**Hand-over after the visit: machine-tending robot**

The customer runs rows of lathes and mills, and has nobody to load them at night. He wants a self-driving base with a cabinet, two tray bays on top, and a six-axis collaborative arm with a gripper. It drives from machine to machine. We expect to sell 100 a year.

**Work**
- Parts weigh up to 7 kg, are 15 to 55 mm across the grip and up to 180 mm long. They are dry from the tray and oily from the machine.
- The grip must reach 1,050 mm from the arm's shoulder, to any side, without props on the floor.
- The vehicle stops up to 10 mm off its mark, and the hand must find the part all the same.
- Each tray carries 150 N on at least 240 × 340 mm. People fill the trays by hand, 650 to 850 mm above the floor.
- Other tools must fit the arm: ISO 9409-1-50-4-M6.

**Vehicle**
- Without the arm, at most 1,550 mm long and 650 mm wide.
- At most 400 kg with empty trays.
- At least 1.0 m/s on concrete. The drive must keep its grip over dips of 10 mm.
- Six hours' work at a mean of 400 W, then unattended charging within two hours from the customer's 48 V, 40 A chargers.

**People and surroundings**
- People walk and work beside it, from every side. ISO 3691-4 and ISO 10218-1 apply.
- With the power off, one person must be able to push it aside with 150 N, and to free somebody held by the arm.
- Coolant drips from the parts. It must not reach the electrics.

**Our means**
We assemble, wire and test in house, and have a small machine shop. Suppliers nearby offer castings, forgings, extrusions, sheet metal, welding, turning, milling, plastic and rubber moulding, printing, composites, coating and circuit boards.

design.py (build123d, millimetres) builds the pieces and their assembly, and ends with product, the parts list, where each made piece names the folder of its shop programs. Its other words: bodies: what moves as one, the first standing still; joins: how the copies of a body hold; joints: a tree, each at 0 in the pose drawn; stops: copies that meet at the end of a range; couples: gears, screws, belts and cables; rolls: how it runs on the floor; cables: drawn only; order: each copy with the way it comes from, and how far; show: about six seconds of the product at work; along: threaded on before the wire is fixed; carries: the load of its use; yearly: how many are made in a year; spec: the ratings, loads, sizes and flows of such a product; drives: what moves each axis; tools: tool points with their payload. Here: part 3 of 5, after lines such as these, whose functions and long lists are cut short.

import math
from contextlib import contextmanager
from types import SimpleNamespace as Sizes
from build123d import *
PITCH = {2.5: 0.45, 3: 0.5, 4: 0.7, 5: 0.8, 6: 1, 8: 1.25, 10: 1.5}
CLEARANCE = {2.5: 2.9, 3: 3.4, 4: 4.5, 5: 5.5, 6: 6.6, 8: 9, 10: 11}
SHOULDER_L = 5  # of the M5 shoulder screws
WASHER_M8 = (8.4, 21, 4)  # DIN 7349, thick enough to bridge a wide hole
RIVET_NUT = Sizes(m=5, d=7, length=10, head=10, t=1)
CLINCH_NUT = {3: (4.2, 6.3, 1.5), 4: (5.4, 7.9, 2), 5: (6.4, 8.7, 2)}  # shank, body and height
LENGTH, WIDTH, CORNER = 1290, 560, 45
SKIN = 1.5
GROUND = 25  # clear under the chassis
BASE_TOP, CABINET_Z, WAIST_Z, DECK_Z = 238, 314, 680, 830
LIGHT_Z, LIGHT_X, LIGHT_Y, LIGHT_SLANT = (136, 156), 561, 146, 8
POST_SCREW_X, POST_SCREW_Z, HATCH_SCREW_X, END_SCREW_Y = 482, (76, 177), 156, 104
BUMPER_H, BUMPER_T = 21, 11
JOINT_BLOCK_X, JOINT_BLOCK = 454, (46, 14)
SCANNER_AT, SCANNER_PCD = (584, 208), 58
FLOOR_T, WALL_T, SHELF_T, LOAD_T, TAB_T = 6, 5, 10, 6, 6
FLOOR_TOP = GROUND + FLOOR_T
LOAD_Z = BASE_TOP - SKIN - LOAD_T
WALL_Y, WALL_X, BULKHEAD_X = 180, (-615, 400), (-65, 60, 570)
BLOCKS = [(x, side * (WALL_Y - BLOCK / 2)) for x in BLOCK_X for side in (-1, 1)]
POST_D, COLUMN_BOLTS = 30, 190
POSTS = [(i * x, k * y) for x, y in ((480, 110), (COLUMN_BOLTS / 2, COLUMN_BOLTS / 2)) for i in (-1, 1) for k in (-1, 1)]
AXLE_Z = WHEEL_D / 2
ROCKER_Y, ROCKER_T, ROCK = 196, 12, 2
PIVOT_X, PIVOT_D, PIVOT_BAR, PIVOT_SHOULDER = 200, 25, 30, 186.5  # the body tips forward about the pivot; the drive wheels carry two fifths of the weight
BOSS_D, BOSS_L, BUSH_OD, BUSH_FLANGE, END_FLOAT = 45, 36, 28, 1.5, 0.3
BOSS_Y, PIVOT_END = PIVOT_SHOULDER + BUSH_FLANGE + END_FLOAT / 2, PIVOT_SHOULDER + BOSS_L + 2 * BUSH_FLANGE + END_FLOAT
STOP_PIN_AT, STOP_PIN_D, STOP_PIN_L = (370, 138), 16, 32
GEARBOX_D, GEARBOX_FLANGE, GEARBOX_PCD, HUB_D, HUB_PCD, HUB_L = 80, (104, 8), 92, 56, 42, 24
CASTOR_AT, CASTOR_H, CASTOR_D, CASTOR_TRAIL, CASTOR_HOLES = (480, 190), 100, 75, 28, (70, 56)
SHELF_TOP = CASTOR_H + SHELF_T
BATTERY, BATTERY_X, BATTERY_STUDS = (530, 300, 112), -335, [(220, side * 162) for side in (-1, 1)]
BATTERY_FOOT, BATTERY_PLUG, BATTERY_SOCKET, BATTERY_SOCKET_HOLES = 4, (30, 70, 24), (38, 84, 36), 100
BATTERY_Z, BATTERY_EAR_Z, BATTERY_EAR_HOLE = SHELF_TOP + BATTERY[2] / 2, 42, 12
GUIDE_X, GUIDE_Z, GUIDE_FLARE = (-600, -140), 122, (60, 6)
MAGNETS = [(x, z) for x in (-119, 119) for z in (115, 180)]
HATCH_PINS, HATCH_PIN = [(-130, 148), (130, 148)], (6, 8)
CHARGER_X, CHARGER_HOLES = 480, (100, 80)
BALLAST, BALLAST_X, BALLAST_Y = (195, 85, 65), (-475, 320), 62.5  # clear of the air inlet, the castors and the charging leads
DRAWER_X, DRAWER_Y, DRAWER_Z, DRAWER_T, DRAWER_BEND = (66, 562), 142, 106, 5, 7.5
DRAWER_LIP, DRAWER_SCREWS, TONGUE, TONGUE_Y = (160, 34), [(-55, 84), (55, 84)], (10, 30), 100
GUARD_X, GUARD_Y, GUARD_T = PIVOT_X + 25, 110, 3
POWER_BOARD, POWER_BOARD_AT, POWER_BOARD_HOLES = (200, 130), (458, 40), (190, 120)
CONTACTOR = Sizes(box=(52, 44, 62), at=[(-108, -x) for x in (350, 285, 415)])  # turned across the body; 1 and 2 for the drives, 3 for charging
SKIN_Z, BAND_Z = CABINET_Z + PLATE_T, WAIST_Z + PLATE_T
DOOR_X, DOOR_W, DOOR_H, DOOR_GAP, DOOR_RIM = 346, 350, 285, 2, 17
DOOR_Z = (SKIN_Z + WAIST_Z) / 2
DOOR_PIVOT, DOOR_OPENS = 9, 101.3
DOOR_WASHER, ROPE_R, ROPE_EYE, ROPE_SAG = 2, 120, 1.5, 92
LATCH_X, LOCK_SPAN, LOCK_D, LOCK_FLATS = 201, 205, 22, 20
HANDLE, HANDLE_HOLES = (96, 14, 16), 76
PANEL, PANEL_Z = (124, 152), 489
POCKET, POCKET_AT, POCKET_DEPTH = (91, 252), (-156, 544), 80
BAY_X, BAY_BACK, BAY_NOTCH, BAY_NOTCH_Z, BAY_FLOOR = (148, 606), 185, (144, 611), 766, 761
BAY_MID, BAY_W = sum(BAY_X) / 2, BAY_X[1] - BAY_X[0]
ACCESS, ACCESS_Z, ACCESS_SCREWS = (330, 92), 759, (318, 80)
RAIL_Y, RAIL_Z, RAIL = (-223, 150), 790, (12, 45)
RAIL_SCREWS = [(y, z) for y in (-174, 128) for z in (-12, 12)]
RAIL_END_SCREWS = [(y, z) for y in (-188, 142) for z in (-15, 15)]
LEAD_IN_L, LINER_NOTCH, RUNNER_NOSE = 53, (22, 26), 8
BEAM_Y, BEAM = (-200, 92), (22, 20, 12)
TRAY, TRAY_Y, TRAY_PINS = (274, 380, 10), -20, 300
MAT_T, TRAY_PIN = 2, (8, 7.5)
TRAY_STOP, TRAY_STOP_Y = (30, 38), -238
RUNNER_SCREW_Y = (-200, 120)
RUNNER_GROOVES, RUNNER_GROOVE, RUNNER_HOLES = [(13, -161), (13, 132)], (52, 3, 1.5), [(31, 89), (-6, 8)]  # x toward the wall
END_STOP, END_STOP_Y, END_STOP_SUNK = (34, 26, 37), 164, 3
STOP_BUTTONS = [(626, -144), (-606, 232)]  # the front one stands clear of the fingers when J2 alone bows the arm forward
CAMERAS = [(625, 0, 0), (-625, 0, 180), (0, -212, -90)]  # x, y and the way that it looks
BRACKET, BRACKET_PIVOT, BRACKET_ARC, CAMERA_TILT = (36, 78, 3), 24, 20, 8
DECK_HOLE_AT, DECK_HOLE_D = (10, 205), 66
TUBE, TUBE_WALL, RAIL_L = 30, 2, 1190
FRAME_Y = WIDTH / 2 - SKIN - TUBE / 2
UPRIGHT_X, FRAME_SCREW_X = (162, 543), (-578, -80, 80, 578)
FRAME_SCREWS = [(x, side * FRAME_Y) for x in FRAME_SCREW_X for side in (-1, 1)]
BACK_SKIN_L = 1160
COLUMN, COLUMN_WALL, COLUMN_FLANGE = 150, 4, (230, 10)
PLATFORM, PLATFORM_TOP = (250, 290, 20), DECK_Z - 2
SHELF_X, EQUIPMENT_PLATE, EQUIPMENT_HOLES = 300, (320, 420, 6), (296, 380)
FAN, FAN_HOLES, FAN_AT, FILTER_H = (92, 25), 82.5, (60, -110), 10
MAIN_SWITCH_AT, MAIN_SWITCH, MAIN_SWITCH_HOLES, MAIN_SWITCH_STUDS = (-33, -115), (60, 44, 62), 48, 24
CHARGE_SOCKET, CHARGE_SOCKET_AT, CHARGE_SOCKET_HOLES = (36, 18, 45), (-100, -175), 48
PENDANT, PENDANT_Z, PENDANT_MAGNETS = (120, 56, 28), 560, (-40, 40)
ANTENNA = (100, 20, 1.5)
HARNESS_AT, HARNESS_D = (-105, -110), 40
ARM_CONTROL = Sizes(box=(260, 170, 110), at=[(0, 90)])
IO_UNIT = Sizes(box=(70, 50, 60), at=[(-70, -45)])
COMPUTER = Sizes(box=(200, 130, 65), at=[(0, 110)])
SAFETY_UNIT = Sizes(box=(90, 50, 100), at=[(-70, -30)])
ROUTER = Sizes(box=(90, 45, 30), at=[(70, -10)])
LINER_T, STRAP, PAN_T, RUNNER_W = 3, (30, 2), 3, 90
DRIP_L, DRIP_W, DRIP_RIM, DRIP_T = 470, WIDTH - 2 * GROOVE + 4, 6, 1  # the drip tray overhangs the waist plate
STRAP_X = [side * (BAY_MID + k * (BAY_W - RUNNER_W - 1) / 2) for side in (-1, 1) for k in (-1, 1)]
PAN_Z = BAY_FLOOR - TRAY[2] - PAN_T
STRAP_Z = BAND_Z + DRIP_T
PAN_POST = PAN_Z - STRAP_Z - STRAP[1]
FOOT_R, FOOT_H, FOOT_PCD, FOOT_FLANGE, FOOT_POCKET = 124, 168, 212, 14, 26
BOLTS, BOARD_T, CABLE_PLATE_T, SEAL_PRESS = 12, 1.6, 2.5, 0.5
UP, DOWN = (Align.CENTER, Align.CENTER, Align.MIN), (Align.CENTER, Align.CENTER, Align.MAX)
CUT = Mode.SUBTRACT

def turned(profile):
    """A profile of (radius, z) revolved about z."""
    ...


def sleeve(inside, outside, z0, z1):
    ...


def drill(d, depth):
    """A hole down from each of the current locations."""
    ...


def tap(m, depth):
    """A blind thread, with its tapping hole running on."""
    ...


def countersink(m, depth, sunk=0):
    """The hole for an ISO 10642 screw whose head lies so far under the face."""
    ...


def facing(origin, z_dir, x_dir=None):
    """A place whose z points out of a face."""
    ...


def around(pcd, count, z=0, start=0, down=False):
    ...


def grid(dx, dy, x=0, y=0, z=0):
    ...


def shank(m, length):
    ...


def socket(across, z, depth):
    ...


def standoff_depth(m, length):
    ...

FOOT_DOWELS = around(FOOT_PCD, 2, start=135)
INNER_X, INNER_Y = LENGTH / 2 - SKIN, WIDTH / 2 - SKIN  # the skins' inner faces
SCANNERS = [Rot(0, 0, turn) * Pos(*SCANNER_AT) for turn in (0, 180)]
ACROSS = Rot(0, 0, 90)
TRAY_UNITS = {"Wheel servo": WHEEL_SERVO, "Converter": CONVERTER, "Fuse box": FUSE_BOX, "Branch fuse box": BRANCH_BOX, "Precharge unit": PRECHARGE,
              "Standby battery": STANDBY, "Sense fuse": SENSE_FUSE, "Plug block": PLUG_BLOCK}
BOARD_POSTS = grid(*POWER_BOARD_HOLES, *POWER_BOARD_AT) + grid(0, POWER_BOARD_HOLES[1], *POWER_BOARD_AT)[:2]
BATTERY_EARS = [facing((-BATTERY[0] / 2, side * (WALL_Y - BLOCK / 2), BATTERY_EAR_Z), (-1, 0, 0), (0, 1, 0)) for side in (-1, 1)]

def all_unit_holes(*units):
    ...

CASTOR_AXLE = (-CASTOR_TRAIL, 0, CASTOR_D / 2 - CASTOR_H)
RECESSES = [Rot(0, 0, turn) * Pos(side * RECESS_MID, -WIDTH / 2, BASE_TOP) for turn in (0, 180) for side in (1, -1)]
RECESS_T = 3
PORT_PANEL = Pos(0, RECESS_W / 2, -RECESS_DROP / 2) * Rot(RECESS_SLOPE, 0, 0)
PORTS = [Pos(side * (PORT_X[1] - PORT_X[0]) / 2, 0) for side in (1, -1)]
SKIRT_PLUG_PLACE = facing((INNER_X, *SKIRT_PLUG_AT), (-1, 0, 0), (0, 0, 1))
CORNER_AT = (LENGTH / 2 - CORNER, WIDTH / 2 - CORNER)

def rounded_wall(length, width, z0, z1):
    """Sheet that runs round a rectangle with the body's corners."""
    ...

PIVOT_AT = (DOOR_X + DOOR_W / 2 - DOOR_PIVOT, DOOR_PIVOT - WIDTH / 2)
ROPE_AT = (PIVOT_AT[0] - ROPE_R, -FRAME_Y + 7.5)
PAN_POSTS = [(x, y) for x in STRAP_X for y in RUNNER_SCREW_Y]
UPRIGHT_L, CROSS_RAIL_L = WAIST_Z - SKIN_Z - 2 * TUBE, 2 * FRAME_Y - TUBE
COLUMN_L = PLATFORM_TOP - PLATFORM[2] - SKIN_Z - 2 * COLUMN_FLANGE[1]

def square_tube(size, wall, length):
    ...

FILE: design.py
def make_cross_rail():
    return square_tube(TUBE, TUBE_WALL, CROSS_RAIL_L)


def make_column():
    return square_tube(COLUMN, COLUMN_WALL, COLUMN_L)


def column_flange(hole):
    size, thick = COLUMN_FLANGE
    with BuildPart() as flange:
        with BuildSketch():
            RectangleRounded(size, size, 15)
            Circle(50, mode=CUT)
            with GridLocations(COLUMN_BOLTS, COLUMN_BOLTS, 2, 2):
                Circle(hole / 2, mode=CUT)
        extrude(amount=thick)
    return flange.part


def make_column_foot():
    return column_flange(CLEARANCE[10])


def make_column_head():
    return column_flange(10)


def make_platform():
    length, width, thick = PLATFORM
    with BuildPart() as platform:
        with BuildSketch():
            RectangleRounded(length, width, 15)
        extrude(amount=-thick)
        with GridLocations(COLUMN_BOLTS, COLUMN_BOLTS, 2, 2):
            drill(CLEARANCE[10], thick)
            drill(18, 10.5)
        with Locations(around(FOOT_PCD, 4)):
            drill(10, thick)
        with Locations(FOOT_DOWELS):
            drill(7.98, thick)
    return platform.part


def equipment_plate(*units, switch=False):
    length, width, thick = EQUIPMENT_PLATE
    with BuildPart() as plate:
        with BuildSketch():
            RectangleRounded(length, width, 10)
            with GridLocations(*EQUIPMENT_HOLES, 2, 2):
                Circle(CLEARANCE[5] / 2, mode=CUT)
            with Locations(FAN_AT):
                Circle(FAN[0] / 2 - 2, mode=CUT)
                with GridLocations(FAN_HOLES, FAN_HOLES, 2, 2):
                    Circle(4 / 2, mode=CUT)
            with Locations(HARNESS_AT):
                Circle(HARNESS_D / 2, mode=CUT)
            with Locations(all_unit_holes(*units)):
                Circle(4 / 2, mode=CUT)
            if switch:
                with Locations(MAIN_SWITCH_AT):
                    Circle(MAIN_SWITCH[1] / 2 + 0.5, mode=CUT)
                    with GridLocations(MAIN_SWITCH_HOLES, MAIN_SWITCH_HOLES, 2, 2):
                        Circle(4 / 2, mode=CUT)
                with Locations(CHARGE_SOCKET_AT), GridLocations(CHARGE_SOCKET_HOLES, 0, 2, 1):
                    Circle(4 / 2, mode=CUT)
        extrude(amount=thick)
    return plate.part


def make_arm_equipment_plate():
    return equipment_plate(ARM_CONTROL, IO_UNIT, switch=True)


def make_computer_plate():
    return equipment_plate(COMPUTER, SAFETY_UNIT, ROUTER)


def make_fan():
    size, high = FAN
    with BuildPart() as fan:
        with BuildSketch():
            RectangleRounded(size, size, 5)
            Circle(size / 2 - 2, mode=CUT)
            with GridLocations(FAN_HOLES, FAN_HOLES, 2, 2):
                Circle(CLEARANCE[4] / 2, mode=CUT)
        extrude(amount=high + 2)
        Cylinder(17, high, align=UP)
        with Locations(around(size / 2 + 8, 7, high / 2)):
            Box(28, 18, 1, rotation=(40, 0, 0))
        with Locations((0, 0, high)):  # finger guard
            add([sleeve(d - 3, d, 0, 2) for d in (36, 54, 72)])
            with PolarLocations(0, 2, angular_range=180):
                Box(size - 2, 3, 2, align=UP)
    return fan.part


def make_fan_filter():
    with BuildPart() as unit:
        with BuildSketch():
            RectangleRounded(FAN[0], FAN[0], 5)
            with GridLocations(FAN_HOLES, FAN_HOLES, 2, 2):
                Circle(CLEARANCE[4] / 2, mode=CUT)
            with GridLocations(0, 8, 1, 9):
                Rectangle(70, 6, mode=CUT)
        extrude(amount=FILTER_H)
    return unit.part


def make_main_switch():
    """Its body hangs under the plate, with both terminals out of a hand's way."""
    flange, body, deep = MAIN_SWITCH
    with BuildPart() as switch:
        with BuildSketch():
            RectangleRounded(flange, flange, 6)
            with GridLocations(MAIN_SWITCH_HOLES, MAIN_SWITCH_HOLES, 2, 2):
                Circle(CLEARANCE[4] / 2, mode=CUT)
        extrude(amount=3)
        add(turned([(0, 14 - deep), (body / 2, 14 - deep, 1), (body / 2, 8, 1), (0, 8)]))
        with GridLocations(MAIN_SWITCH_STUDS, 0, 2, 1):
            Cylinder(4, deep, align=DOWN)
        with Locations((0, 0, 8)):
            drill(12.1, 20)
    return switch.part


def make_main_switch_knob():
    with BuildPart() as knob:
        add(turned([(0, -11.9), (6, -11.9), (6, 8), (20, 8), (20, 14, 2), (0, 14)]))
        with BuildSketch(Plane.XY.offset(14)):
            SlotOverall(40, 10)
        extrude(amount=20)
        with Locations(facing((10, 5, 25), (0, 1, 0))):  # for the padlock
            drill(8, 10)
    return knob.part


def make_charging_socket():
    """For a hand-held charger; its two contacts lie deep, out of a finger's reach."""
    length, width, high = CHARGE_SOCKET
    with BuildPart() as inlet:
        Box(CHARGE_SOCKET_HOLES + 12, width, 3, align=UP)
        Box(*CHARGE_SOCKET, align=UP)
        with Locations((0, 0, high)), GridLocations(length / 2, 0, 2, 1):
            drill(7, 20)
        with Locations((0, 0, 3)), GridLocations(CHARGE_SOCKET_HOLES, 0, 2, 1):
            drill(CLEARANCE[4], 3)
    return inlet.part


def make_release_pendant():
    """A knob chooses one axis, and a sunk button opens its brake for as long as it is held. Two magnets lie flush in its back."""
    length, width, high = PENDANT
    with BuildPart() as pendant:
        with BuildSketch():
            RectangleRounded(length, width, 8)
        extrude(amount=high)
        with Locations((length / 4, 0, high)):
            Cylinder(13, 12, align=UP)
        with Locations((-length / 4, 0, high)):
            add(sleeve(22, 28, 0, 6))
        with Locations([Pos(x, 0) * Rot(180, 0, 0) for x in PENDANT_MAGNETS]):
            drill(15.2, 5)
    return pendant.part


def make_antenna():
    with BuildPart() as antenna:
        with BuildSketch():
            RectangleRounded(ANTENNA[1], ANTENNA[0], 3)
        extrude(amount=ANTENNA[2])
    return antenna.part


def open_wall(z0, z1):
    """A wall that runs round the front and both ends; a flat sheet closes it at the back."""
    with BuildPart() as wall:
        add(rounded_wall(LENGTH, WIDTH, z0, z1))
        with Locations((0, WIDTH / 2, z0)):
            Box(BACK_SKIN_L + 0.2, 20, z1 - z0, align=UP, mode=CUT)
    return wall.part


def make_cabinet_skin():
    with BuildPart() as skin:
        add(open_wall(SKIN_Z, WAIST_Z))
        with BuildSketch(Plane.XZ.offset(WIDTH / 2)):
            with Locations((DOOR_X, DOOR_Z), (-DOOR_X, DOOR_Z)):
                Rectangle(DOOR_W + 2 * DOOR_GAP, DOOR_H + 2 * DOOR_GAP)
            with Locations((0, PANEL_Z)):
                RectangleRounded(*PANEL, 3)
        extrude(amount=-SKIN, mode=CUT)
        with BuildSketch(Plane.YZ.offset(LENGTH / 2)):
            with Locations(POCKET_AT):
                RectangleRounded(*POCKET, 1)
        extrude(amount=-SKIN, mode=CUT)
    return skin.part


def make_back_skin():
    """With the air outlets and a second radio window."""
    with BuildPart() as skin:
        with BuildSketch():
            Rectangle(BACK_SKIN_L, WAIST_Z - SKIN_Z)
            with Locations((DOOR_X, 80), (-DOOR_X, 80)), GridLocations(100, 14, 2, 6):
                SlotOverall(85, 6, mode=CUT)
            with Locations((0, PANEL_Z - DOOR_Z)):
                RectangleRounded(*PANEL, 3, mode=CUT)
        extrude(amount=SKIN)
    return skin.part


def make_square_panel():
    """Plastic: an antenna looks through it."""
    with BuildPart() as panel:
        with BuildSketch():
            RectangleRounded(PANEL[0] + 24, PANEL[1] + 24, 4)
        extrude(amount=SKIN)
    return panel.part

def channel(width, high, thick, radius, length):
    """Sheet folded to a U that stands on z = 0, open along x."""
    with BuildPart() as folded:
        with BuildSketch(Plane.YZ):
            RectangleRounded(width, 4 * high, radius + thick, align=(Align.CENTER, Align.MIN))
            with Locations((0, thick)):
                RectangleRounded(width - 2 * thick, 4 * high, radius, align=(Align.CENTER, Align.MIN), mode=CUT)
            Rectangle(2 * width, 2 * high, mode=Mode.INTERSECT)
        extrude(amount=length / 2, both=True)
    return folded.part


def make_end_pocket():
    """One folded sheet makes the back and the long sides; flat lids close its ends."""
    return channel(POCKET[0] + 2 * SKIN + 1, POCKET_DEPTH, SKIN, SKIN, POCKET[1] + 1)


def make_pocket_lid():
    with BuildPart() as lid:
        Box(POCKET_DEPTH + 2, POCKET[0] + 12, SKIN, align=UP)
    return lid.part


LATCHES = [(LATCH_X - DOOR_X, side * LOCK_SPAN / 2) for side in (1, -1)]
HANDLE_SCREWS = [(LATCH_X - DOOR_X, side * HANDLE_HOLES / 2) for side in (1, -1)]
CAM_Z, CAM_SQUARE = SKIN + TUBE + 0.5, 8


def make_door():
    """The face lies on z = 0 and z points into the cabinet; the pivots are at +x, in the folded rims."""
    with BuildPart() as door:
        add(channel(DOOR_H, DOOR_RIM, SKIN, SKIN, DOOR_W))
        with Locations([(-DOOR_W / 2, side * DOOR_H / 2) for side in (-1, 1)]):  # the rims stop short of the frame's upright
            Box(16, 4 * SKIN + 1, 2 * DOOR_RIM + 2, mode=CUT)
        with BuildSketch():
            with Locations(LATCHES):
                Circle(LOCK_D / 2 + 0.15)
            with Locations((LATCH_X - DOOR_X, 0)):
                Rectangle(LOCK_FLATS + 0.3, DOOR_H, mode=Mode.INTERSECT)
            with Locations(HANDLE_SCREWS):
                Circle(CLINCH_NUT[4][0] / 2)
        extrude(amount=SKIN, mode=CUT)
        with Locations([facing((DOOR_W / 2 - DOOR_PIVOT, side * DOOR_H / 2, DOOR_PIVOT), (0, side, 0)) for side in (-1, 1)]):
            drill(6.3, SKIN)
        with Locations([facing((DOOR_W / 2 - DOOR_PIVOT - ROPE_R, side * DOOR_H / 2, DOOR_PIVOT + 1), (0, side, 0)) for side in (-1, 1)]):  # for the rope
            drill(CLINCH_NUT[5][0], SKIN)
    return door.part


def make_handle():
    length, width, high = HANDLE
    with BuildPart() as handle:
        with BuildSketch(Plane.YZ) as side:
            Rectangle(length, high, align=(Align.CENTER, Align.MIN))
            fillet(side.vertices().group_by(Axis.Y)[-1], 2)
            RectangleRounded(length - 40, 2 * high - 9, 4, mode=CUT)
        extrude(amount=width / 2, both=True)
        with Locations([(0, side * HANDLE_HOLES / 2, high) for side in (-1, 1)]):
            countersink(4, high)
    return handle.part


def make_lock_barrel():
    with BuildPart() as barrel:
        Cylinder(LOCK_D / 2, 18, align=DOWN)
        Box(LOCK_FLATS, LOCK_D, 18, align=DOWN, mode=Mode.INTERSECT)
        add(turned([(0, 0), (14, 0), (14, 4, 2), (0, 4)]))
        add(turned([(0, -18), (6.05, -18), (6.05, -4), (8.05, -4), (8.05, 4), (0, 4)]), mode=CUT)
    return barrel.part


def make_lock_plug():
    with BuildPart() as plug:
        add(turned([(0, 5 - CAM_Z), (6, 5 - CAM_Z), (6, -3.95), (8, -3.95), (8, 0), (0, 0)]))
        with Locations((0, 0, -CAM_Z)):  # drives the cam
            Box(CAM_SQUARE, CAM_SQUARE, 5, align=UP)
        Box(7, 7, 3.5, align=UP)  # for the square key
        with Locations(facing((0, 0, -CAM_Z), (0, 0, -1))):
            drill(5, 9)
    return plug.part


def make_lock_cam():
    with BuildPart() as cam:
        with BuildSketch(Plane.XY.offset(-CAM_Z)):
            with Locations((-14, 0)):
                SlotCenterToCenter(28, 18)
        extrude(amount=-3)
        with Locations((0, 0, -CAM_Z)):
            drill(CLEARANCE[5], 3)
            add(turned([(0, 0), (8, 0), (8, CAM_Z - 18.1), (6.05, CAM_Z - 18.1), (6.05, 4.8), (0, 4.8)]))
            Box(CAM_SQUARE + 0.1, CAM_SQUARE + 0.1, 5, align=UP, mode=CUT)
    return cam.part


# ======================================================================================================================
# Hood and bays
# ======================================================================================================================

ACCESS_HOLES = [(ACCESS_SCREWS[0] * (k / 3 - 0.5), side * ACCESS_SCREWS[1] / 2) for k in range(4) for side in (-1, 1)]
LINER_Z, LINER_BACK_Z, LINER_FRONT = BAY_FLOOR + 3, DECK_Z - 37, 3 - WIDTH / 2
LEAD_IN_SCREWS = [(RAIL_Y[0] - 8, side * 14) for side in (-1, 1)]
BEAM_Z, BEAM_SCREW_Z = DECK_Z + 0.5 - BEAM[2], DECK_Z - 28
BAYS = [Pos(side * BAY_MID, 0, 0) for side in (1, -1)]
CAMERA_FEET = [Pos(x, y, 0) * Rot(0, 0, turn) for x, y, turn in CAMERAS]
BRACKET_HOLES = [(0, -22), (0, 22)]
RUNNER_X, END_STOP_X = (BAY_W - RUNNER_W - 1) / 2, (BAY_W - END_STOP[0]) / 2 - 1
PAN_Y = (2.5 - WIDTH / 2, BAY_BACK - 1)


def make_top_band():
    with BuildPart() as band:
        add(open_wall(BAND_Z, DECK_Z))
        with BuildSketch(Plane.XY.offset(BAY_NOTCH_Z)):  # each notch ends in a corner, square to the sheet
            (x, y), run = CORNER_AT, BAY_NOTCH[1] - CORNER_AT[0]
            Polygon((BAY_NOTCH[0], -y), (BAY_NOTCH[0], -y - 2 * CORNER), (x + 2 * run, -y - 2 * CORNER), (x, -y), align=None)
            mirror(about=Plane.YZ)
        extrude(amount=DECK_Z, mode=CUT)
        with BuildSketch(Plane.YZ):
            with Locations((0, ACCESS_Z)):
                RectangleRounded(ACCESS[0] + 2, ACCESS[1] + 2, 3)
        extrude(amount=LENGTH, both=True, mode=CUT)
    return band.part


def make_back_band():
    with BuildPart() as band:
        Box(BACK_SKIN_L, DECK_Z - BAND_Z, SKIN, align=UP)
    return band.part


def make_deck():
    with BuildPart() as deck:
        with BuildSketch():
            RectangleRounded(2 * INNER_X, 2 * INNER_Y, CORNER - SKIN)
            with Locations(BAYS):
                with Locations((0, BAY_BACK)):
                    RectangleRounded(BAY_W, WIDTH, LINER_T, align=(Align.CENTER, Align.MAX), mode=CUT)
                with Locations([(0, y) for y in BEAM_Y]):
                    Rectangle(BAY_W + 2 * BEAM[0] + 0.6, BEAM[1] + 0.6, mode=CUT)
            Circle(FOOT_R + 1.5, mode=CUT)
            with Locations(DECK_HOLE_AT):
                Circle(DECK_HOLE_D / 2 - 3, mode=CUT)
            with Locations(STOP_BUTTONS):
                Circle(22.3 / 2, mode=CUT)
            with Locations(CAMERA_FEET):
                Circle(4.5, mode=CUT)
                with Locations(BRACKET_HOLES):
                    Circle(CLINCH_NUT[3][0] / 2, mode=CUT)
        extrude(amount=SKIN)
    return deck.part


def make_bay_liner(side):
    """One wall and half of the shallower back of a bay."""
    with BuildPart() as liner:
        with BuildSketch(Plane.XY.offset(LINER_Z)):
            with Locations((0, BAY_BACK + LINER_T)):
                RectangleRounded(BAY_W + 2 * LINER_T, LENGTH, 2 * LINER_T, align=(Align.CENTER, Align.MAX))
            with Locations((0, BAY_BACK)):
                RectangleRounded(BAY_W, LENGTH, LINER_T, align=(Align.CENTER, Align.MAX), mode=CUT)
            with Locations((0, LINER_FRONT)):
                Rectangle(LENGTH, LENGTH, align=(Align.CENTER, Align.MIN), mode=Mode.INTERSECT)
        extrude(amount=DECK_Z - SKIN - LINER_Z)
        with BuildSketch(Plane.YZ):
            with Locations((RAIL_Y[1], LINER_BACK_Z)):
                Rectangle(WIDTH, WIDTH, align=(Align.MIN, Align.MAX))
            with Locations((LINER_FRONT, LINER_Z)):
                RectangleRounded(2 * LINER_NOTCH[0], 2 * LINER_NOTCH[1], 2)
            with Locations([(y, BEAM_Z) for y in BEAM_Y]):
                Rectangle(BEAM[1] + 0.6, BEAM[2], align=(Align.CENTER, Align.MIN))
            for d, holes in ((CLINCH_NUT[5][0], RAIL_SCREWS), (3, LEAD_IN_SCREWS + RAIL_END_SCREWS)):
                with Locations([(y, RAIL_Z + z) for y, z in holes]):
                    Circle(d / 2)
        extrude(amount=BAY_W, both=True, mode=CUT)
        with Locations([facing((side * BAY_W / 2, y, BEAM_SCREW_Z), (-side, 0, 0)) for y in BEAM_Y]):
            countersink(3, LINER_T)
        split(bisect_by=Plane.YZ.offset(0.1 * side), keep=Keep.TOP if side > 0 else Keep.BOTTOM)
    return liner.part


def make_hood_strap():
    with BuildPart() as strap:
        with BuildSketch():
            Rectangle(STRAP[0], 2 * INNER_Y)
            with Locations([(0, y) for y in RUNNER_SCREW_Y]):
                Circle(CLEARANCE[5] / 2, mode=CUT)
        extrude(amount=STRAP[1])
    return strap.part


def make_drip_tray():
    """Under each bay; what drips through runs out of its open ends, falls on the waist plate's ledge, and goes down the outside."""
    with BuildPart() as tray:
        add(channel(DRIP_L, DRIP_RIM, DRIP_T, DRIP_T, DRIP_W).rotate(Axis.Z, 90))
        with Locations([(x - BAY_MID, y, DRIP_T) for x, y in PAN_POSTS if x > 0]):
            drill(CLEARANCE[5], DRIP_T)
    return tray.part


def make_access_frame():
    with BuildPart() as frame:
        with BuildSketch():
            RectangleRounded(ACCESS[0] + 24, ACCESS[1] + 20, 4)
            RectangleRounded(ACCESS[0] - 26, ACCESS[1] - 26, 6, mode=CUT)
            with Locations(ACCESS_HOLES):
                Circle(3 / 2, mode=CUT)
        extrude(amount=LINER_T)
    return frame.part


def make_access_plate():
    with BuildPart() as plate:
        with BuildSketch():
            RectangleRounded(*ACCESS, 2)
            with Locations(ACCESS_HOLES):
                Circle(CLEARANCE[3] / 2, mode=CUT)
        extrude(amount=SKIN)
    return plate.part


def make_bay_pan():
    """Its back edge is folded up."""
    front, back = PAN_Y
    with BuildPart() as pan:
        with Locations((0, back - WIDTH)):
            add(channel(2 * WIDTH, LINER_BACK_Z - PAN_Z - 1, PAN_T, 4, BAY_W - 2))
        split(bisect_by=Plane.XZ.offset(-front), keep=Keep.BOTTOM)
        with BuildSketch():
            with Locations([(side * RUNNER_X, y) for side in (-1, 1) for y in RUNNER_SCREW_Y]):
                Circle(CLEARANCE[5] / 2)
            with Locations([(side * END_STOP_X, END_STOP_Y) for side in (-1, 1)]):
                Circle(CLINCH_NUT[5][0] / 2)
            with Locations([(0, TRAY_Y + side * TRAY_PINS / 2) for side in (-1, 1)]):  # for the tray's pins
                Circle(CLINCH_NUT[4][0] / 2)
            with Locations([(side * 8, TRAY_STOP_Y) for side in (-1, 1)]):
                Circle(CLEARANCE[4] / 2)
            with Locations((0, TRAY_Y)):  # tray sensor, M10
                Circle(10 / 2)
        extrude(amount=PAN_T, mode=CUT)
    return pan.part


def make_tray_stop():
    width, high = TRAY_STOP
    with BuildPart() as stop:
        with BuildSketch():
            RectangleRounded(width, 10, 2)
        extrude(amount=high)
        with Locations([facing((side * 8, 0, 0), (0, 0, -1)) for side in (-1, 1)]):
            tap(4, 11)
    return stop.part


def runner_grooves(side):
    with BuildSketch() as grooves:
        with Locations([(side * x, y) for x, y in RUNNER_GROOVES]):
            SlotOverall(*RUNNER_GROOVE[:2])
    return grooves.sketch


def make_bay_runner(side):
    """side."""
    with BuildPart() as runner:
        with BuildSketch():
            with Locations((0, PAN_Y[0] + 1)):
                RectangleRounded(RUNNER_W - 1, END_STOP_Y + END_STOP[1] / 2 - PAN_Y[0] - 1, 2, align=(Align.CENTER, Align.MIN))
            with Locations((END_STOP_X - RUNNER_X, END_STOP_Y)):
                Circle(CLEARANCE[5] / 2, mode=CUT)
            with Locations(RUNNER_HOLES):
                Circle(4 / 2, mode=CUT)
        extrude(amount=TRAY[2])
        with BuildSketch(Plane.YZ), Locations((PAN_Y[0] + 1, TRAY[2])):  # the rounded nose
            Rectangle(2 * RUNNER_NOSE, 2 * RUNNER_NOSE)
            with Locations((RUNNER_NOSE, -RUNNER_NOSE)):
                Circle(RUNNER_NOSE, mode=CUT)
        extrude(amount=RUNNER_W, both=True, mode=CUT)
        extrude(runner_grooves(1).moved(Pos(0, 0, TRAY[2])), amount=RUNNER_GROOVE[2], dir=(0, 0, -1), mode=CUT)
        with Locations([(0, y, TRAY[2]) for y in RUNNER_SCREW_Y]):
            countersink(5, TRAY[2])
        if side < 0:
            mirror(about=Plane.YZ, mode=Mode.REPLACE)
    return runner.part


def make_tray():
    length, width, thick = TRAY
    with BuildPart() as tray:
        with BuildSketch():
            RectangleRounded(length, width, 4)
            with Locations((0, -TRAY_PINS / 2)):  # a hole and a slot for the pins
                Circle(TRAY_PIN[0] / 2 + 0.15, mode=CUT)
            with Locations((0, TRAY_PINS / 2)):
                SlotCenterToCenter(6, TRAY_PIN[0] + 0.3, rotation=90, mode=CUT)
        extrude(amount=thick - MAT_T)
    return tray.part


def make_tray_mat():
    """The tray's rubber face, on which dry work stays put in a stop at 3.4 m/s2."""
    with BuildPart() as mat:
        with BuildSketch():
            RectangleRounded(*TRAY[:2], 4)
        extrude(amount=MAT_T)
    return mat.part


def make_tray_pin():
    """Its cone catches the tray from anywhere between the runners."""
    d, high = TRAY_PIN
    with BuildPart() as pin:
        add(turned([*shank(4, 6), (2, 0), (d / 2, 0), (d / 2, 2.5), (1.6, high), (0, high)]))
        socket(2, high, 2.5)
    return pin.part


def make_end_stop():
    length, width, high = END_STOP
    with BuildPart() as stop:
        with BuildSketch():
            RectangleRounded(length, width, 3)
        extrude(amount=high)
        with Locations((0, 0, high)):
            countersink(5, high, END_STOP_SUNK)
    return stop.part


def make_bay_rail():
    """z = 0 lies on the bay's wall, and y runs along the bay."""
    thick, high = RAIL
    with BuildPart() as rail:
        with Locations((0, sum(RAIL_Y) / 2)):
            Box(high, RAIL_Y[1] - RAIL_Y[0], thick, align=UP)
        for m, holes in ((5, RAIL_SCREWS), (3, RAIL_END_SCREWS)):
            with Locations([(z, y, thick) for y, z in holes]):
                countersink(m, thick)
    return rail.part


def make_lead_in():
    (thick, high), back = RAIL, RAIL_Y[0] - 0.3
    with BuildPart() as lead_in:
        with BuildSketch(Plane.YZ) as side:
            Polygon((back - LEAD_IN_L, 0), (back, 0), (back, thick), (back - 18, thick), (back - LEAD_IN_L, 4), align=None)
            fillet(side.vertices().sort_by_distance((back - 18, thick))[0], 40)
        extrude(amount=high / 2, both=True)
        with Locations([(z, y, thick) for y, z in LEAD_IN_SCREWS]):
            countersink(3, thick)
    return lead_in.part


def make_beam_sensor():
    """Its window is flush with the bay's wall at x = 0, and its tail hangs behind that wall."""
    length, width, high = BEAM
    with BuildPart() as sensor:
        Box(length, width, high, align=(Align.MAX, Align.CENTER, Align.MIN))
        with Locations((-LINER_T, 0, 0)):
            Box(11, width, 26, align=(Align.MAX, Align.CENTER, Align.MAX))
        with Locations(facing((-LINER_T, 0, BEAM_SCREW_Z - BEAM_Z), (1, 0, 0))):
            drill(3, 9)
    return sensor.part


def make_tray_sensor():
    return turned([(0, -32), (4, -32), (4, -24), (5, -24), (5, -5), (7.5, -5), (7.5, 0), (5, 0), (5, PAN_T - 0.3), (0, PAN_T - 0.3)])


def make_camera_bracket():
    """Each ear has a pivot hole and a curved slot for the clamping screw."""
    length, width, thick = BRACKET
    top = BRACKET_PIVOT + BRACKET_ARC + 7
    with BuildPart() as bracket:
        add(channel(width, top, thick, thick, length))
        fillet(bracket.edges().filter_by(Axis.Y).group_by(Axis.Z)[-1], 14)
        with BuildSketch(Plane.XZ):
            with Locations((0, BRACKET_PIVOT)):
                Circle(CLEARANCE[4] / 2)
            with BuildLine(mode=Mode.PRIVATE) as path:
                CenterArc((0, BRACKET_PIVOT), BRACKET_ARC, 60, 60)
            SlotArc(path.wire(), CLEARANCE[4])
        extrude(amount=width, both=True, mode=CUT)
        with Locations((0, 0, thick)):
            drill(9, thick)
            with Locations(BRACKET_HOLES):
                drill(CLEARANCE[3], thick)
    return bracket.part


CAMERA_SCREWS = [facing((0, side * (BRACKET[1] / 2 - BRACKET[2]), z), (0, side, 0)) for side in (-1, 1) for z in (0, BRACKET_ARC)]


def make_deck_camera():
    """The origin is its pivot, and it looks along +x."""
    with BuildPart() as camera:
        with Locations((-3, 0, 16)):
            Box(26, BRACKET[1] - 2 * BRACKET[2], 56)
        fillet(camera.edges().filter_by(Axis.X), 5)
        with Locations(facing((10, 0, 19), (1, 0, 0))):
            add(turned([(0, 0), (26, 0), (26, 8, 2), (21, 8), (21, 46, 2), (0, 46)]))
        with Locations(CAMERA_SCREWS):
            drill(4, 7)
        with Locations([facing((-16, y, 16 + z), (-1, 0, 0)) for y in (-20, 20) for z in (-19, 19)]):  # the screws of its back
            drill(5, 2)
    return camera.part


def make_stop_button():
    return turned([(0, -14), (11, -14), (11, 0), (14.5, 0), (14.5, 4), (12, 8), (12, 13), (0, 13)])


def make_stop_button_head():
    with BuildPart() as head:
        with BuildSketch(Plane.XZ) as section:
            Polygon((0, 13), (12, 13), (17.5, 32), (17.5, 43), (0, 44), align=None)
            fillet(section.vertices().sort_by_distance((17.5, 32))[0], 25)
            fillet(section.vertices().sort_by_distance((17.5, 43))[0], 3)
        revolve(axis=Axis.Z)
    return head.part


def make_stop_contacts():
    """The fixing ring with its two contact blocks."""
    with BuildPart() as contacts:
        add(sleeve(22, 29, -16, -SKIN))
        with Locations((0, 0, -16)):
            Box(20, 38, 31, align=DOWN)
    return contacts.part


# ======================================================================================================================
# Assembly: where each copy lies, what it moves with, what holds it, and in what order it goes in
# ======================================================================================================================

PIECES, PLACES, BODIES, JOINS, ORDER = {}, {}, {"base": []}, [], []
JOINTS, STOPS, COUPLES, DRIVES = [], [], [], []
BENCHES = [ORDER]  # the steps of each group that is being built
ABOVE, BELOW = (0, 0, 1), (0, 0, -1)
STANCE = Rot(0, 0, -90)  # the robot is laid out with its front toward +x, and stands with its front toward -y
STANDARDS = {"Cap screw": "ISO4762", "Countersunk screw": "ISO10642", "Button screw": "ISO7380", "Set screw": "ISO4026"}


def point(at, x=0, y=0, z=0):
    return [round(v, 4) for v in (at * Pos(x, y, z)).position]


def way(at, x=0, y=0, z=1):
    return [round(v, 6) for v in (at * Pos(x, y, z)).position - at.position]


def standing(vector):
    return way(STANCE, *vector)


def place(name, places, body="base"):
    """Lays down copies of a piece and gives their names."""
    names = []
    for at in places if isinstance(places, list) else [places]:
        PLACES.setdefault(name, []).append(STANCE * at)
        names.append(f"{name}-{len(PLACES[name])}")
    BODIES.setdefault(body, []).extend(names)
    return names


def step(names, source=ABOVE, travel=60, path=None, **how):
    how = how or ({"path": [standing(move) for move in path]} if path else {"from": standing(source), "travel": travel})
    BENCHES[-1].append({"put": names, **how})


def join(names, others, how):
    JOINS.extend([name, other, how] for name in names for other in others)


def put(name, places, source=ABOVE, travel=60, body="base", **joins):
    """One step of the assembly; weld=[...], glue=[...] and so on name the copies that hold it."""
    names = place(name, places, body)
    step(names, source, travel)
    for how, others in joins.items():
        join(names, others, how)
    return names


def put_along(name, places, travel, body="base", **joins):
    """Each copy comes down its own z axis."""
    by_way = {}
    for at in places:
        by_way.setdefault(tuple(round(v, 4) + 0.0 for v in way(at)), []).append(at)
    return [copy for same in by_way.values() for copy in put(name, same, way(same[0]), travel, body, **joins)]


def put_in_cabinet(name, places, travel, body="base"):
    """Each copy is handed in through the open top of the cabinet, and then comes down its own z axis."""
    for at in places:
        x, y, _ = point(at, z=travel)
        path = [way(at, z=travel), [0, math.copysign(FRAME_Y - 45, y) - y, 0], [math.copysign(DOOR_X, x) - x, 0, 0], [0, 0, DECK_Z - CABINET_Z]]
        step(place(name, at, body), path=path)


def screws(kind, m, length, places, body="base", black=False, clear=2, put_in=put_along):
    name = f"{kind} M{m:g}x{length}" + " black" * black
    PIECES[name] = {"bought": f"{STANDARDS[kind]} M{m:g}x{length}", "finish": "blackened steel" if black else "stainless steel"}
    put_in(name, places, length + clear, body)


def thread(d, at, depth, male=False, pitch=None):
    return {"male": male, "d": d, "pitch": pitch or PITCH[d], "from": point(at), "to": point(at, z=-depth)}


def standoffs(m, length, stud, places, body="base"):
    name = f"Standoff M{m:g}x{length}"
    PIECES[name] = {"bought": f"hexagon standoff M{m:g} x {length}, male-female", "finish": "zinc steel", "material": "steel",
                    "threads": [thread(m, Pos(), stud, male=True), thread(m, Pos(0, 0, length), standoff_depth(m, length))]}
    return put_along(name, places, stud + 2, body)


def dowels(d, length, places, source, body="base", **joins):
    name = f"Dowel {d}x{length}"
    PIECES[name] = {"bought": f"ISO2338 {d}x{length}"}
    return put(name, places, source, length + 2, body, **joins)


@contextmanager
def group(name, source=ABOVE, travel=200, **how):
    """What is put inside is built aside, and then goes in as one."""
    BENCHES.append([])
    yield
    steps = BENCHES.pop()
    BENCHES[-1].append({"group": name, "steps": steps})
    step(["@" + name], source, travel, **how)


def joint(kind, name, on, moves, at, axis=None, **more):
    JOINTS.append({"name": name, "type": kind, "on": on, "moves": moves, "at": point(STANCE * at), "axis": way(STANCE, *(axis or way(at))), **more})


def hinge(*what, **more):
    joint("hinge", *what, **more)


def on(frame, places):
    return [frame * at for at in places]


def at_height(points, z):
    return [Pos(x, y, z) for x, y in points]


FLIP, HALF_TURN = Rot(180, 0, 0), Rot(0, 0, 180)
SIDES = {"right": -1, "left": 1}


def lengthwise(side, y, thick, x=0, z=0):
    """A plate that stands along the body, between y and y + thick on one side."""
    return Pos(x, side * y + (thick if side > 0 else 0), z) * Rot(90, 0, 0)


def crosswise(end, x, thick, y=0, z=0):
    return Pos(end * x - (thick if end < 0 else 0), y, z) * Location(Plane.YZ)


def outward(side, x, y, z):
    return facing((x, side * y, z), (0, side, 0), (1, 0, 0))


def fit_units(name, unit, frame, length):
    names = put(name, on(frame, at_height(unit.at, 0)), travel=220)
    screws("Cap screw", 4, length, on(frame, at_height(all_unit_holes(unit), 3)))
    return names


# ---- Chassis ----

BATTERY_AT = Pos(BATTERY_X, 0, SHELF_TOP)


def build_chassis():
    floor = put("Chassis floor", Pos(0, 0, GROUND))
    put("Ballast", [Pos(x, side * BALLAST_Y, FLOOR_TOP) for x in BALLAST_X for side in SIDES.values()], weld=floor)
    bulkheads = put("Bulkhead", [crosswise(1, x, WALL_T) for x in BULKHEAD_X[:2]], travel=210, weld=floor)
    front = put("Front bulkhead", crosswise(1, BULKHEAD_X[2], WALL_T), weld=floor)
    put("Castor guard", [lengthwise(side, GUARD_Y, GUARD_T) for side in SIDES.values()], travel=210, weld=floor + front)
    shelf = put("Battery shelf", Pos(0, 0, CASTOR_H), travel=140, weld=bulkheads[:1])
    walls = put("Chassis wall", [lengthwise(side, WALL_Y, WALL_T) for side in SIDES.values()], travel=210, weld=floor + bulkheads + shelf)
    put("Pivot shaft", outward(1, PIVOT_X, 0, AXLE_Z), (0, 1, 0), 2 * PIVOT_END, weld=walls)
    for wall, side, ear in zip(walls, SIDES.values(), BATTERY_EARS):
        put("Battery guide", Pos(0, side * WALL_Y, GUIDE_Z + WALL_T / 2) * Rot(90 + 90 * side, 0, 0), travel=120, weld=[wall])
        put("Chassis block", [BATTERY_AT * ear * Pos(0, 0, -BATTERY_FOOT)] + [Pos(x, y, LOAD_Z) for x, y in BLOCKS if y * side > 0], travel=100, weld=[wall])
        put("Skirt post", [lengthwise(side, INNER_Y - TAB_T, TAB_T, end * POST_SCREW_X) for end in (1, -1)], weld=floor)
        put("Skirt tab", [crosswise(end, INNER_X - TAB_T, TAB_T, side * END_SCREW_Y) for end in (1, -1)], weld=floor)
        frame = put("Hatch frame", lengthwise(side, INNER_Y - TAB_T, TAB_T), weld=floor)
        put("Hatch magnet", [outward(side, x, INNER_Y, z) * FLIP for x, z in MAGNETS], (0, side, 0), 10, glue=frame)
    return walls


def fit_castor(name, x, y, body):
    at = Pos(x, y, CASTOR_H)
    step(place("Castor plate", at, body) + place("Castor fork", at, f"{name} fork") + place("Castor wheel", at, f"{name} wheel"), BELOW, CASTOR_H)
    screws("Cap screw", 8, 14, [at * hole * FLIP for hole in grid(*CASTOR_HOLES, z=-5)], body)
    hinge(f"{name} swivel", body, f"{name} fork", at)
    hinge(f"{name} wheel", f"{name} fork", f"{name} wheel", at * Pos(CASTOR_AXLE), [0, 1, 0])


def build_running_gear(hand, side, wall):
    """A rocker shares the load between the drive wheel and the front castor."""
    body, out = f"{hand} rocker", (0, side, 0)
    boss_at, drive_at = outward(side, PIVOT_X, BOSS_Y, AXLE_Z), outward(side, 0, ROCKER_Y + ROCKER_T, AXLE_Z)
    with group(body, path=[[0, side * (PIVOT_END - PIVOT_SHOULDER + 1), 0], [0, 0, LOAD_Z]]):
        rocker = put("Rocker", lengthwise(side, ROCKER_Y, ROCKER_T), body=body)
        boss = put("Rocker boss", boss_at, out, 40, body, weld=rocker)
        put("Castor pad", Pos(CASTOR_AT[0], side * CASTOR_AT[1], CASTOR_H), BELOW, 30, body, weld=rocker)
        pin = put("Stop pin", outward(side, STOP_PIN_AT[0], ROCKER_Y + ROCKER_T, STOP_PIN_AT[1]) * FLIP, out, 40, body, weld=rocker)
        put_along("Pivot bush", [boss_at * FLIP, boss_at * Pos(0, 0, BOSS_L)], 20, body, press=boss)
    put("Pivot washer", outward(side, PIVOT_X, PIVOT_END, AXLE_Z), travel=170)
    screws("Cap screw", 8, 20, [outward(side, PIVOT_X, PIVOT_END + WALL_T, AXLE_Z)])
    hinge(body, "base", body, boss_at, [0, 1, 0], range=[-ROCK, ROCK], holds_by="load")
    STOPS.extend({"joint": body, "at": end, "between": pin + [wall]} for end in (-ROCK, ROCK))
    drive = place("Wheel drive", drive_at, body) + place("Wheel drive output", drive_at, f"{hand} wheel")
    step(drive, out, 270)
    screws("Cap screw", 5, 20, on(drive_at, around(GEARBOX_PCD, 6, GEARBOX_FLANGE[1])), body)
    put("Wheel", drive_at, out, 80, f"{hand} wheel")
    screws("Cap screw", 6, 20, on(drive_at, around(HUB_PCD, 6, HUB_L + 10)), f"{hand} wheel")
    hinge(f"{hand} wheel", body, f"{hand} wheel", drive_at, [0, 1, 0])
    DRIVES.append({"joint": f"{hand} wheel", "by": drive, "rated": 25, "peak": 50, "speed": 780, "brake": True})
    fit_castor(f"front {hand} castor", CASTOR_AT[0], side * CASTOR_AT[1], body)
    fit_castor(f"rear {hand} castor", -CASTOR_AT[0], side * CASTOR_AT[1], "base")


BATTERY_SOCKET_AT = crosswise(1, BULKHEAD_X[0] + WALL_T, 0, z=BATTERY_Z)
DRAWER_TOP = Pos(0, 0, DRAWER_Z + DRAWER_T)
POWER_BOARD_PLACE = DRAWER_TOP * Pos(*POWER_BOARD_AT, 10)


def fit_base_sockets():
    floor = Pos(0, 0, FLOOR_TOP)
    put("Charging contacts", floor * Pos(CHARGER_X, 0), travel=210)
    screws("Cap screw", 4, 8, on(floor, grid(*CHARGER_HOLES, x=CHARGER_X, z=3)))
    step(place("Battery socket", BATTERY_SOCKET_AT) + place("Battery socket frame", BATTERY_SOCKET_AT), travel=130)
    from_beside = lambda name, places, travel, body: step(place(name, places, body), path=[[travel, 0, 0], [0, BATTERY_SOCKET[1], 0], [0, 0, LOAD_Z]])
    screws("Cap screw", 5, 8, [BATTERY_SOCKET_AT * Pos(0, side * BATTERY_SOCKET_HOLES / 2, 3) for side in (-1, 1)], put_in=from_beside)
    put_along("Shoulder screw", on(BATTERY_AT, at_height(BATTERY_STUDS, SHOULDER_L)), 20)


def fit_tray_and_battery():
    """Both go in under the load plate, and come out again with one skirt unplugged and off."""
    with group("electrics tray", (1, 0, 0), LENGTH / 2):
        put("Electrics tray", Pos(0, 0, DRAWER_Z))
        for name, unit in TRAY_UNITS.items():
            fit_units(name, unit, DRAWER_TOP, 8)
        fit_units("Contactor", CONTACTOR, DRAWER_TOP * ACROSS, 8)
        standoffs(3, 10, 6, on(DRAWER_TOP, BOARD_POSTS))
        put("Power board", POWER_BOARD_PLACE)
        screws("Cap screw", 3, 6, on(DRAWER_TOP * Pos(0, 0, 10 + BOARD_T), BOARD_POSTS))
    screws("Cap screw", 6, 12, [facing((BULKHEAD_X[2] + WALL_T + DRAWER_T, y, z), (1, 0, 0)) for y, z in DRAWER_SCREWS])
    put("Battery", BATTERY_AT, (-1, 0, 0), BATTERY[0] + 80)
    ears = on(BATTERY_AT, BATTERY_EARS)
    put_along("Washer M8", ears, 30)
    screws("Cap screw", 8, 20, [at * Pos(0, 0, WASHER_M8[2]) for at in ears])


def fit_base_covers():
    with group("load plate"):
        plate = put("Load plate", Pos(0, 0, LOAD_Z))
        put("Post", at_height(POSTS, CABINET_Z), weld=plate)
    with group("top cover"):
        cover = put("Top cover", Pos(0, 0, BASE_TOP - SKIN))
        for turn in (Rot(), HALF_TURN):
            put("Plinth", turn * Pos(0, 0, BASE_TOP), weld=cover)
        put("Port recess", [recess * PORT_PANEL for recess in RECESSES], BELOW, 30, glue=cover)
        ports = [recess * PORT_PANEL * at for recess in RECESSES for at in PORTS]
        put_along("Brake release button", ports[:1], 35)
        put_along("Push button", ports[1:], 35)
        put_along("Button nut", [at * Pos(0, 0, -RECESS_T) * FLIP for at in ports], 30)
    screws("Cap screw", 8, 20, at_height(BLOCKS, BASE_TOP))
    put("Laser scanner", on(Pos(0, 0, BASE_TOP), SCANNERS))
    screws("Cap screw", 4, 12, [at * hole for at in SCANNERS for hole in around(SCANNER_PCD, 3, BASE_TOP + 6)], black=True)
    fit_tray_and_battery()
    skirts = []
    for name, turn in (("front skirt", Rot()), ("rear skirt", HALF_TURN)):
        with group(name, way(turn, 1, 0, 0), LENGTH / 2 + 20):
            skirts += put("Skirt", turn)
            put("Bumper long", turn * Pos(0, 0, GROUND), way(turn, 1, 0, 0), LENGTH, glue=skirts[-1:])
            put("Bumper short", turn * Pos(0, 0, GROUND), way(turn, 0, -1, 0), 20, glue=skirts[-1:])
            for hand, side in SIDES.items():
                corner, inward = turn * Pos(CORNER_AT[0], side * CORNER_AT[1]), way(turn, -1, -side, 0)
                behind = corner * Pos(0, 0, sum(LIGHT_Z) / 2) * Rot(90 - 90 * side, 0, 0)
                diffuser = put("Light diffuser", behind, inward, 15, glue=skirts[-1:])
                put(f"Light lens {hand}", corner, way(turn, 1, side, 0), 15, glue=diffuser)
                put("Light strip", behind, inward, 15, glue=diffuser)
            halves = place("Skirt socket", turn * SKIRT_PLUG_PLACE) + place("Skirt plug", turn * SKIRT_PLUG_PLACE)
            step(halves, way(turn, -1, 0, 0), 20)
            join(halves[:1], skirts[-1:], "glue")
        heads = [outward(side, x, WIDTH / 2, z) for side in (-1, 1) for x, z in [(POST_SCREW_X, z) for z in POST_SCREW_Z] + [(HATCH_SCREW_X, POST_SCREW_Z[0])]]
        heads += [facing((LENGTH / 2, side * END_SCREW_Y, POST_SCREW_Z[0]), (1, 0, 0)) for side in (-1, 1)]
        screws("Button screw", 6, 10, on(turn, heads), black=True)
    blocks = [turn * outward(-1, JOINT_BLOCK_X, WIDTH / 2, GROUND + BUMPER_H / 2) for turn in (Rot(), HALF_TURN)]
    put_along("Joint block", blocks, 20)
    screws("Cap screw", 3, 16, [at * Pos(0, 0, JOINT_BLOCK[1] - 3.5) for at in blocks], black=True)
    for k, side in enumerate(SIDES.values()):
        with group(f"wheel hatch {k + 1}", (0, side, 0), 30):
            hatch = put("Wheel hatch", lengthwise(side, INNER_Y, SKIN))
            put_along("Hatch pin", [outward(side, x, INNER_Y, z) * FLIP for x, z in HATCH_PINS], 10, weld=hatch)  # stud-welded, without a mark outside
        join(hatch, [f"Hatch magnet-{len(MAGNETS) * k + n + 1}" for n in range(len(MAGNETS))], "magnet")


# ---- Cabinet ----

ARM_SHELF, COMPUTER_SHELF = (turn * Pos(SHELF_X, 0, SKIN_Z + EQUIPMENT_PLATE[2]) for turn in (Rot(), HALF_TURN))


def build_equipment(name, top, units):
    with group(name.lower()):
        plate = put(name, top * Pos(0, 0, -EQUIPMENT_PLATE[2]))
        for unit_name, unit in units.items():
            fit_units(unit_name, unit, top, 8)
        put("Fan", top * Pos(*FAN_AT))
        put("Fan filter", top * Pos(*FAN_AT, FAN[1] + 2))
        screws("Cap screw", 4, 45, on(top, grid(FAN_HOLES, FAN_HOLES, *FAN_AT, FAN[1] + 2 + FILTER_H)))
        put("Harness grommet", top * Pos(*HARNESS_AT), travel=10, press=plate)
    screws("Cap screw", 5, 16, on(top, grid(*EQUIPMENT_HOLES)))


MAIN_SWITCH_PLACE = ARM_SHELF * Pos(*MAIN_SWITCH_AT)
CHARGE_SOCKET_PLACE = ARM_SHELF * Pos(*CHARGE_SOCKET_AT)

PENDANT_PLACE = facing((INNER_X - POCKET_DEPTH, POCKET_AT[0], PENDANT_Z), (-1, 0, 0), (0, 0, 1))  # on the back of the end pocket, inside the front door
ANTENNAS = [outward(side, 0, INNER_Y - SKIN, PANEL_Z) * FLIP for side in (-1, 1)]


def fit_main_switch():
    unit = place("Main switch", MAIN_SWITCH_PLACE) + place("Main switch knob", MAIN_SWITCH_PLACE, "main switch")
    step(unit, travel=80)
    screws("Cap screw", 4, 8, on(MAIN_SWITCH_PLACE, grid(MAIN_SWITCH_HOLES, MAIN_SWITCH_HOLES, z=3)))
    hinge("main switch", "base", "main switch", MAIN_SWITCH_PLACE, range=[0, 90], holds_by=unit)


def fit_charging_socket():
    put("Charging socket", CHARGE_SOCKET_PLACE)
    screws("Cap screw", 4, 8, [CHARGE_SOCKET_PLACE * Pos(side * CHARGE_SOCKET_HOLES / 2, 0, 3) for side in (-1, 1)])


def fit_release_pendant():
    with group("release pendant", path=[[DOOR_X - INNER_X + POCKET_DEPTH, 0, 0], [0, 0, DECK_Z - CABINET_Z]]):
        pendant = put("Release pendant", PENDANT_PLACE)
        magnets = put("Pendant magnet", [PENDANT_PLACE * Pos(x, 0) for x in PENDANT_MAGNETS], (1, 0, 0), 10, glue=pendant)
    join(["End pocket-1"], magnets, "magnet")


def build_cabinet_frame():
    low, high = SKIN_Z + TUBE / 2, WAIST_Z - TUBE / 2
    with group("cabinet frame", travel=500):
        rails = [facing((0, side * FRAME_Y, z), (up, 0, 0), (0, 1, 0)) for z, up in ((low, 1), (high, -1)) for side in (-1, 1)]
        sills, uprights = put("Long rail", rails[:2]), []
        put("Cross rail", [outward(1, end * UPRIGHT_X[1], 0, low) for end in (1, -1)], weld=sills)
        for sill, side in zip(sills, (-1, 1)):
            uprights.append(put("Upright", [Pos(end * x, side * FRAME_Y, DOOR_Z) for x in UPRIGHT_X for end in (1, -1)], weld=[sill]))
        heads = [put("Long rail", at, weld=under)[0] for at, under in zip(rails[2:], uprights)]
        put("Cross rail", [outward(1, end * UPRIGHT_X[1], 0, high) for end in (1, -1)], weld=heads)
        skin = put("Cabinet skin", Pos(), travel=360, weld=[sills[0], heads[0]])
        back = put("Back skin", lengthwise(1, INNER_Y, SKIN, z=DOOR_Z), (0, 1, 0), 20, weld=[sills[1], heads[1]] + skin)
        with group("end pocket", travel=280):
            pocket = put("End pocket", facing((INNER_X - POCKET_DEPTH, *POCKET_AT), (1, 0, 0), (0, 0, 1)))
            lid = Pos(INNER_X - POCKET_DEPTH / 2 - 1, *POCKET_AT)
            put_along("Pocket lid", [lid * turn * Pos(0, 0, (POCKET[1] + 1) / 2) for turn in (Rot(), FLIP)], 20, weld=pocket)
        join(pocket, skin, "weld")
        for side, wall, antenna in zip((-1, 1), (skin, back), ANTENNAS):  # after coating, with an elastic glue
            window = put("Square panel", lengthwise(side, INNER_Y - SKIN, SKIN, z=PANEL_Z), (0, -side, 0), 50, glue=wall)
            put_along("Antenna", [antenna], 50, glue=window)
    screws("Cap screw", 6, 12, at_height(FRAME_SCREWS, SKIN_Z + TUBE_WALL), clear=TUBE, put_in=put_in_cabinet)
    put("Waist plate", Pos(0, 0, WAIST_Z), travel=150)
    screws("Cap screw", 6, 12, [at * FLIP for at in at_height(FRAME_SCREWS, WAIST_Z - TUBE_WALL)], clear=TUBE, put_in=put_in_cabinet)
    return skin, uprights[0], [sills[0], heads[0]]


def rope_anchors(end):
    """Where a door's rope hangs: under the head rail, and under the door's upper rim."""
    return Pos(end * ROPE_AT[0], ROPE_AT[1], WAIST_Z - TUBE) * FLIP, Pos(end * ROPE_AT[0], PIVOT_AT[1] + 1, DOOR_Z + DOOR_H / 2 - SKIN) * FLIP


def fit_door(name, end, skin, upright, rails):
    at, pivot = facing((end * DOOR_X, -WIDTH / 2, DOOR_Z), (0, 1, 0), (end, 0, 0)), Pos(end * PIVOT_AT[0], PIVOT_AT[1], DOOR_Z)
    front, inside, locks = (0, -1, 0), (0, 1, 0), {}
    rims = [pivot * turn * Pos(0, 0, -DOOR_H / 2) for turn in (Rot(), FLIP)]
    on_frame, on_door = rope_anchors(end)
    seats = [rim * Pos(0, 0, (DOOR_H - UPRIGHT_L) / 2) for rim in rims] + [on_frame]
    from_outside = lambda seat: [way(seat, z=RIVET_NUT.length + 5), [0, -60, 0]]
    for seat, rail in zip(seats, rails + rails[1:]):
        step(nut := place("Rivet nut", seat), path=from_outside(seat))
        join(nut, [rail], "crimp")
    step(place("Door washer", seats[0] * Pos(0, 0, RIVET_NUT.t)), path=from_outside(seats[0]))
    step(place("Rope eye", on_frame * Pos(0, 0, RIVET_NUT.t)), path=from_outside(on_frame))
    screws("Button screw", 5, 10, [on_frame * Pos(0, 0, RIVET_NUT.t + ROPE_EYE)], put_in=put_in_cabinet)
    with group(name, front, 60):
        door = put("Door", at, body=name)
        put("Clinch nut M4", on(at, at_height(HANDLE_SCREWS, SKIN)), inside, 10, name, press=door)
        put_along("Clinch nut M5", [on_door], 10, name, press=door)
        put_along("Rope eye", [on_door * Pos(0, 0, CLINCH_NUT[5][2])], 10, name)
        screws("Button screw", 5, 6, [on_door * Pos(0, 0, CLINCH_NUT[5][2] + ROPE_EYE)], name)
        handle = at * Pos(LATCH_X - DOOR_X, 0) * FLIP
        put("Handle", handle, front, 20, name)
        screws("Countersunk screw", 4, 20, [handle * Pos(0, side * HANDLE_HOLES / 2, HANDLE[2]) for side in (-1, 1)], name)
        for k, latch in enumerate(LATCHES):
            lock, lock_at = f"{name} lock {k + 1}", at * Pos(*latch) * FLIP
            unit = place("Lock barrel", lock_at, name) + place("Lock plug", lock_at, lock)
            step(unit, front, 40)
            put("Lock nut", lock_at * Pos(0, 0, -SKIN) * FLIP, inside, 40, name)
            hinge(lock, name, lock, lock_at, range=[0, 90], holds_by=unit)
            locks[lock] = lock_at
    put_in_cabinet("Shoulder screw", [seat * Pos(0, 0, RIVET_NUT.t + SHOULDER_L) for seat in seats[:2]], 30)
    for lock, lock_at in locks.items():
        step(place("Lock cam", lock_at, lock), path=[[0, 45, 0], [end * (DOOR_X - LATCH_X), 0, 0], [0, 0, DECK_Z - CABINET_Z]])
        screws("Cap screw", 5, 10, [lock_at * Pos(0, 0, -CAM_Z - 3) * FLIP], lock, put_in=put_in_cabinet)
    hinge(name, "base", name, pivot, [0, 0, end], range=[0, DOOR_OPENS], after={lock: 90 for lock in locks}, holds_by="hand")
    STOPS.extend([{"joint": name, "at": 0, "between": door + [upright]}, {"joint": name, "at": DOOR_OPENS, "between": door + skin}])


def build_hood():
    put("Drip tray", [bay * Pos(0, 0, BAND_Z) for bay in BAYS], travel=150)
    with group("hood", travel=160):
        band = put("Top band", Pos())
        back = put("Back band", lengthwise(1, INNER_Y, SKIN, z=(BAND_Z + DECK_Z) / 2), (0, 1, 0), 20, weld=band)
        put("Hood strap", [Pos(x, 0, STRAP_Z) for x in STRAP_X], BELOW, 20, weld=band + back)
        put("Access frame", [crosswise(end, INNER_X - LINER_T, LINER_T, z=ACCESS_Z) for end in (1, -1)], travel=130, weld=band)
        with group("deck", travel=80):
            deck = put("Deck", Pos(0, 0, DECK_Z - SKIN))
            put("Clinch nut M3", [at * hole * FLIP for at in CAMERA_FEET for hole in at_height(BRACKET_HOLES, DECK_Z - SKIN)], BELOW, 10, press=deck)
            for hand, side in (("right", 1), ("left", -1)):
                for bay, liner in zip(BAYS, put(f"Bay liner {hand}", BAYS, BELOW, 20, weld=deck)):
                    put_along("Clinch nut M5", [bay * facing((side * (BAY_W / 2 + LINER_T), y, RAIL_Z + z), (side, 0, 0)) for y, z in RAIL_SCREWS], 10, press=[liner])
            buttons = at_height(STOP_BUTTONS, DECK_Z)
        join(deck, band + back, "weld")
        step(place("Stop button", buttons) + place("Stop button head", buttons), travel=20)
        put("Stop contacts", buttons, BELOW, 100)
    put("Deck grommet", Pos(*DECK_HOLE_AT, DECK_Z), travel=10, press=deck)
    plates = [facing((end * INNER_X, 0, ACCESS_Z), (end, 0, 0), (0, 1, 0)) for end in (1, -1)]
    put_along("Access plate", plates, 20)
    screws("Button screw", 3, 6, [at * hole for at in plates for hole in at_height(ACCESS_HOLES, SKIN)])
    standoffs(5, PAN_POST_L, 10, at_height(PAN_POSTS, STRAP_Z + STRAP[1]))
    feet = on(Pos(0, 0, DECK_Z), CAMERA_FEET)
    brackets = put("Camera bracket", feet)
    for at, bracket in zip(feet, brackets):
        put("Camera grommet", at * Pos(0, 0, BRACKET[2]), travel=10, press=[bracket])
    screws("Cap screw", 3, 6, [at * hole for at in feet for hole in at_height(BRACKET_HOLES, BRACKET[2])])
    put("Deck camera", CAMERA_PLACES, travel=60)
    screws("Cap screw", 4, 8, [at * hole * Pos(0, 0, BRACKET[2]) for at in CAMERA_PLACES for hole in CAMERA_SCREWS])


PAN_POST_L = round(PAN_POST)
CAMERA_PLACES = [at * Pos(0, 0, DECK_Z + BRACKET_PIVOT) * Rot(0, CAMERA_TILT, 0) for at in CAMERA_FEET]
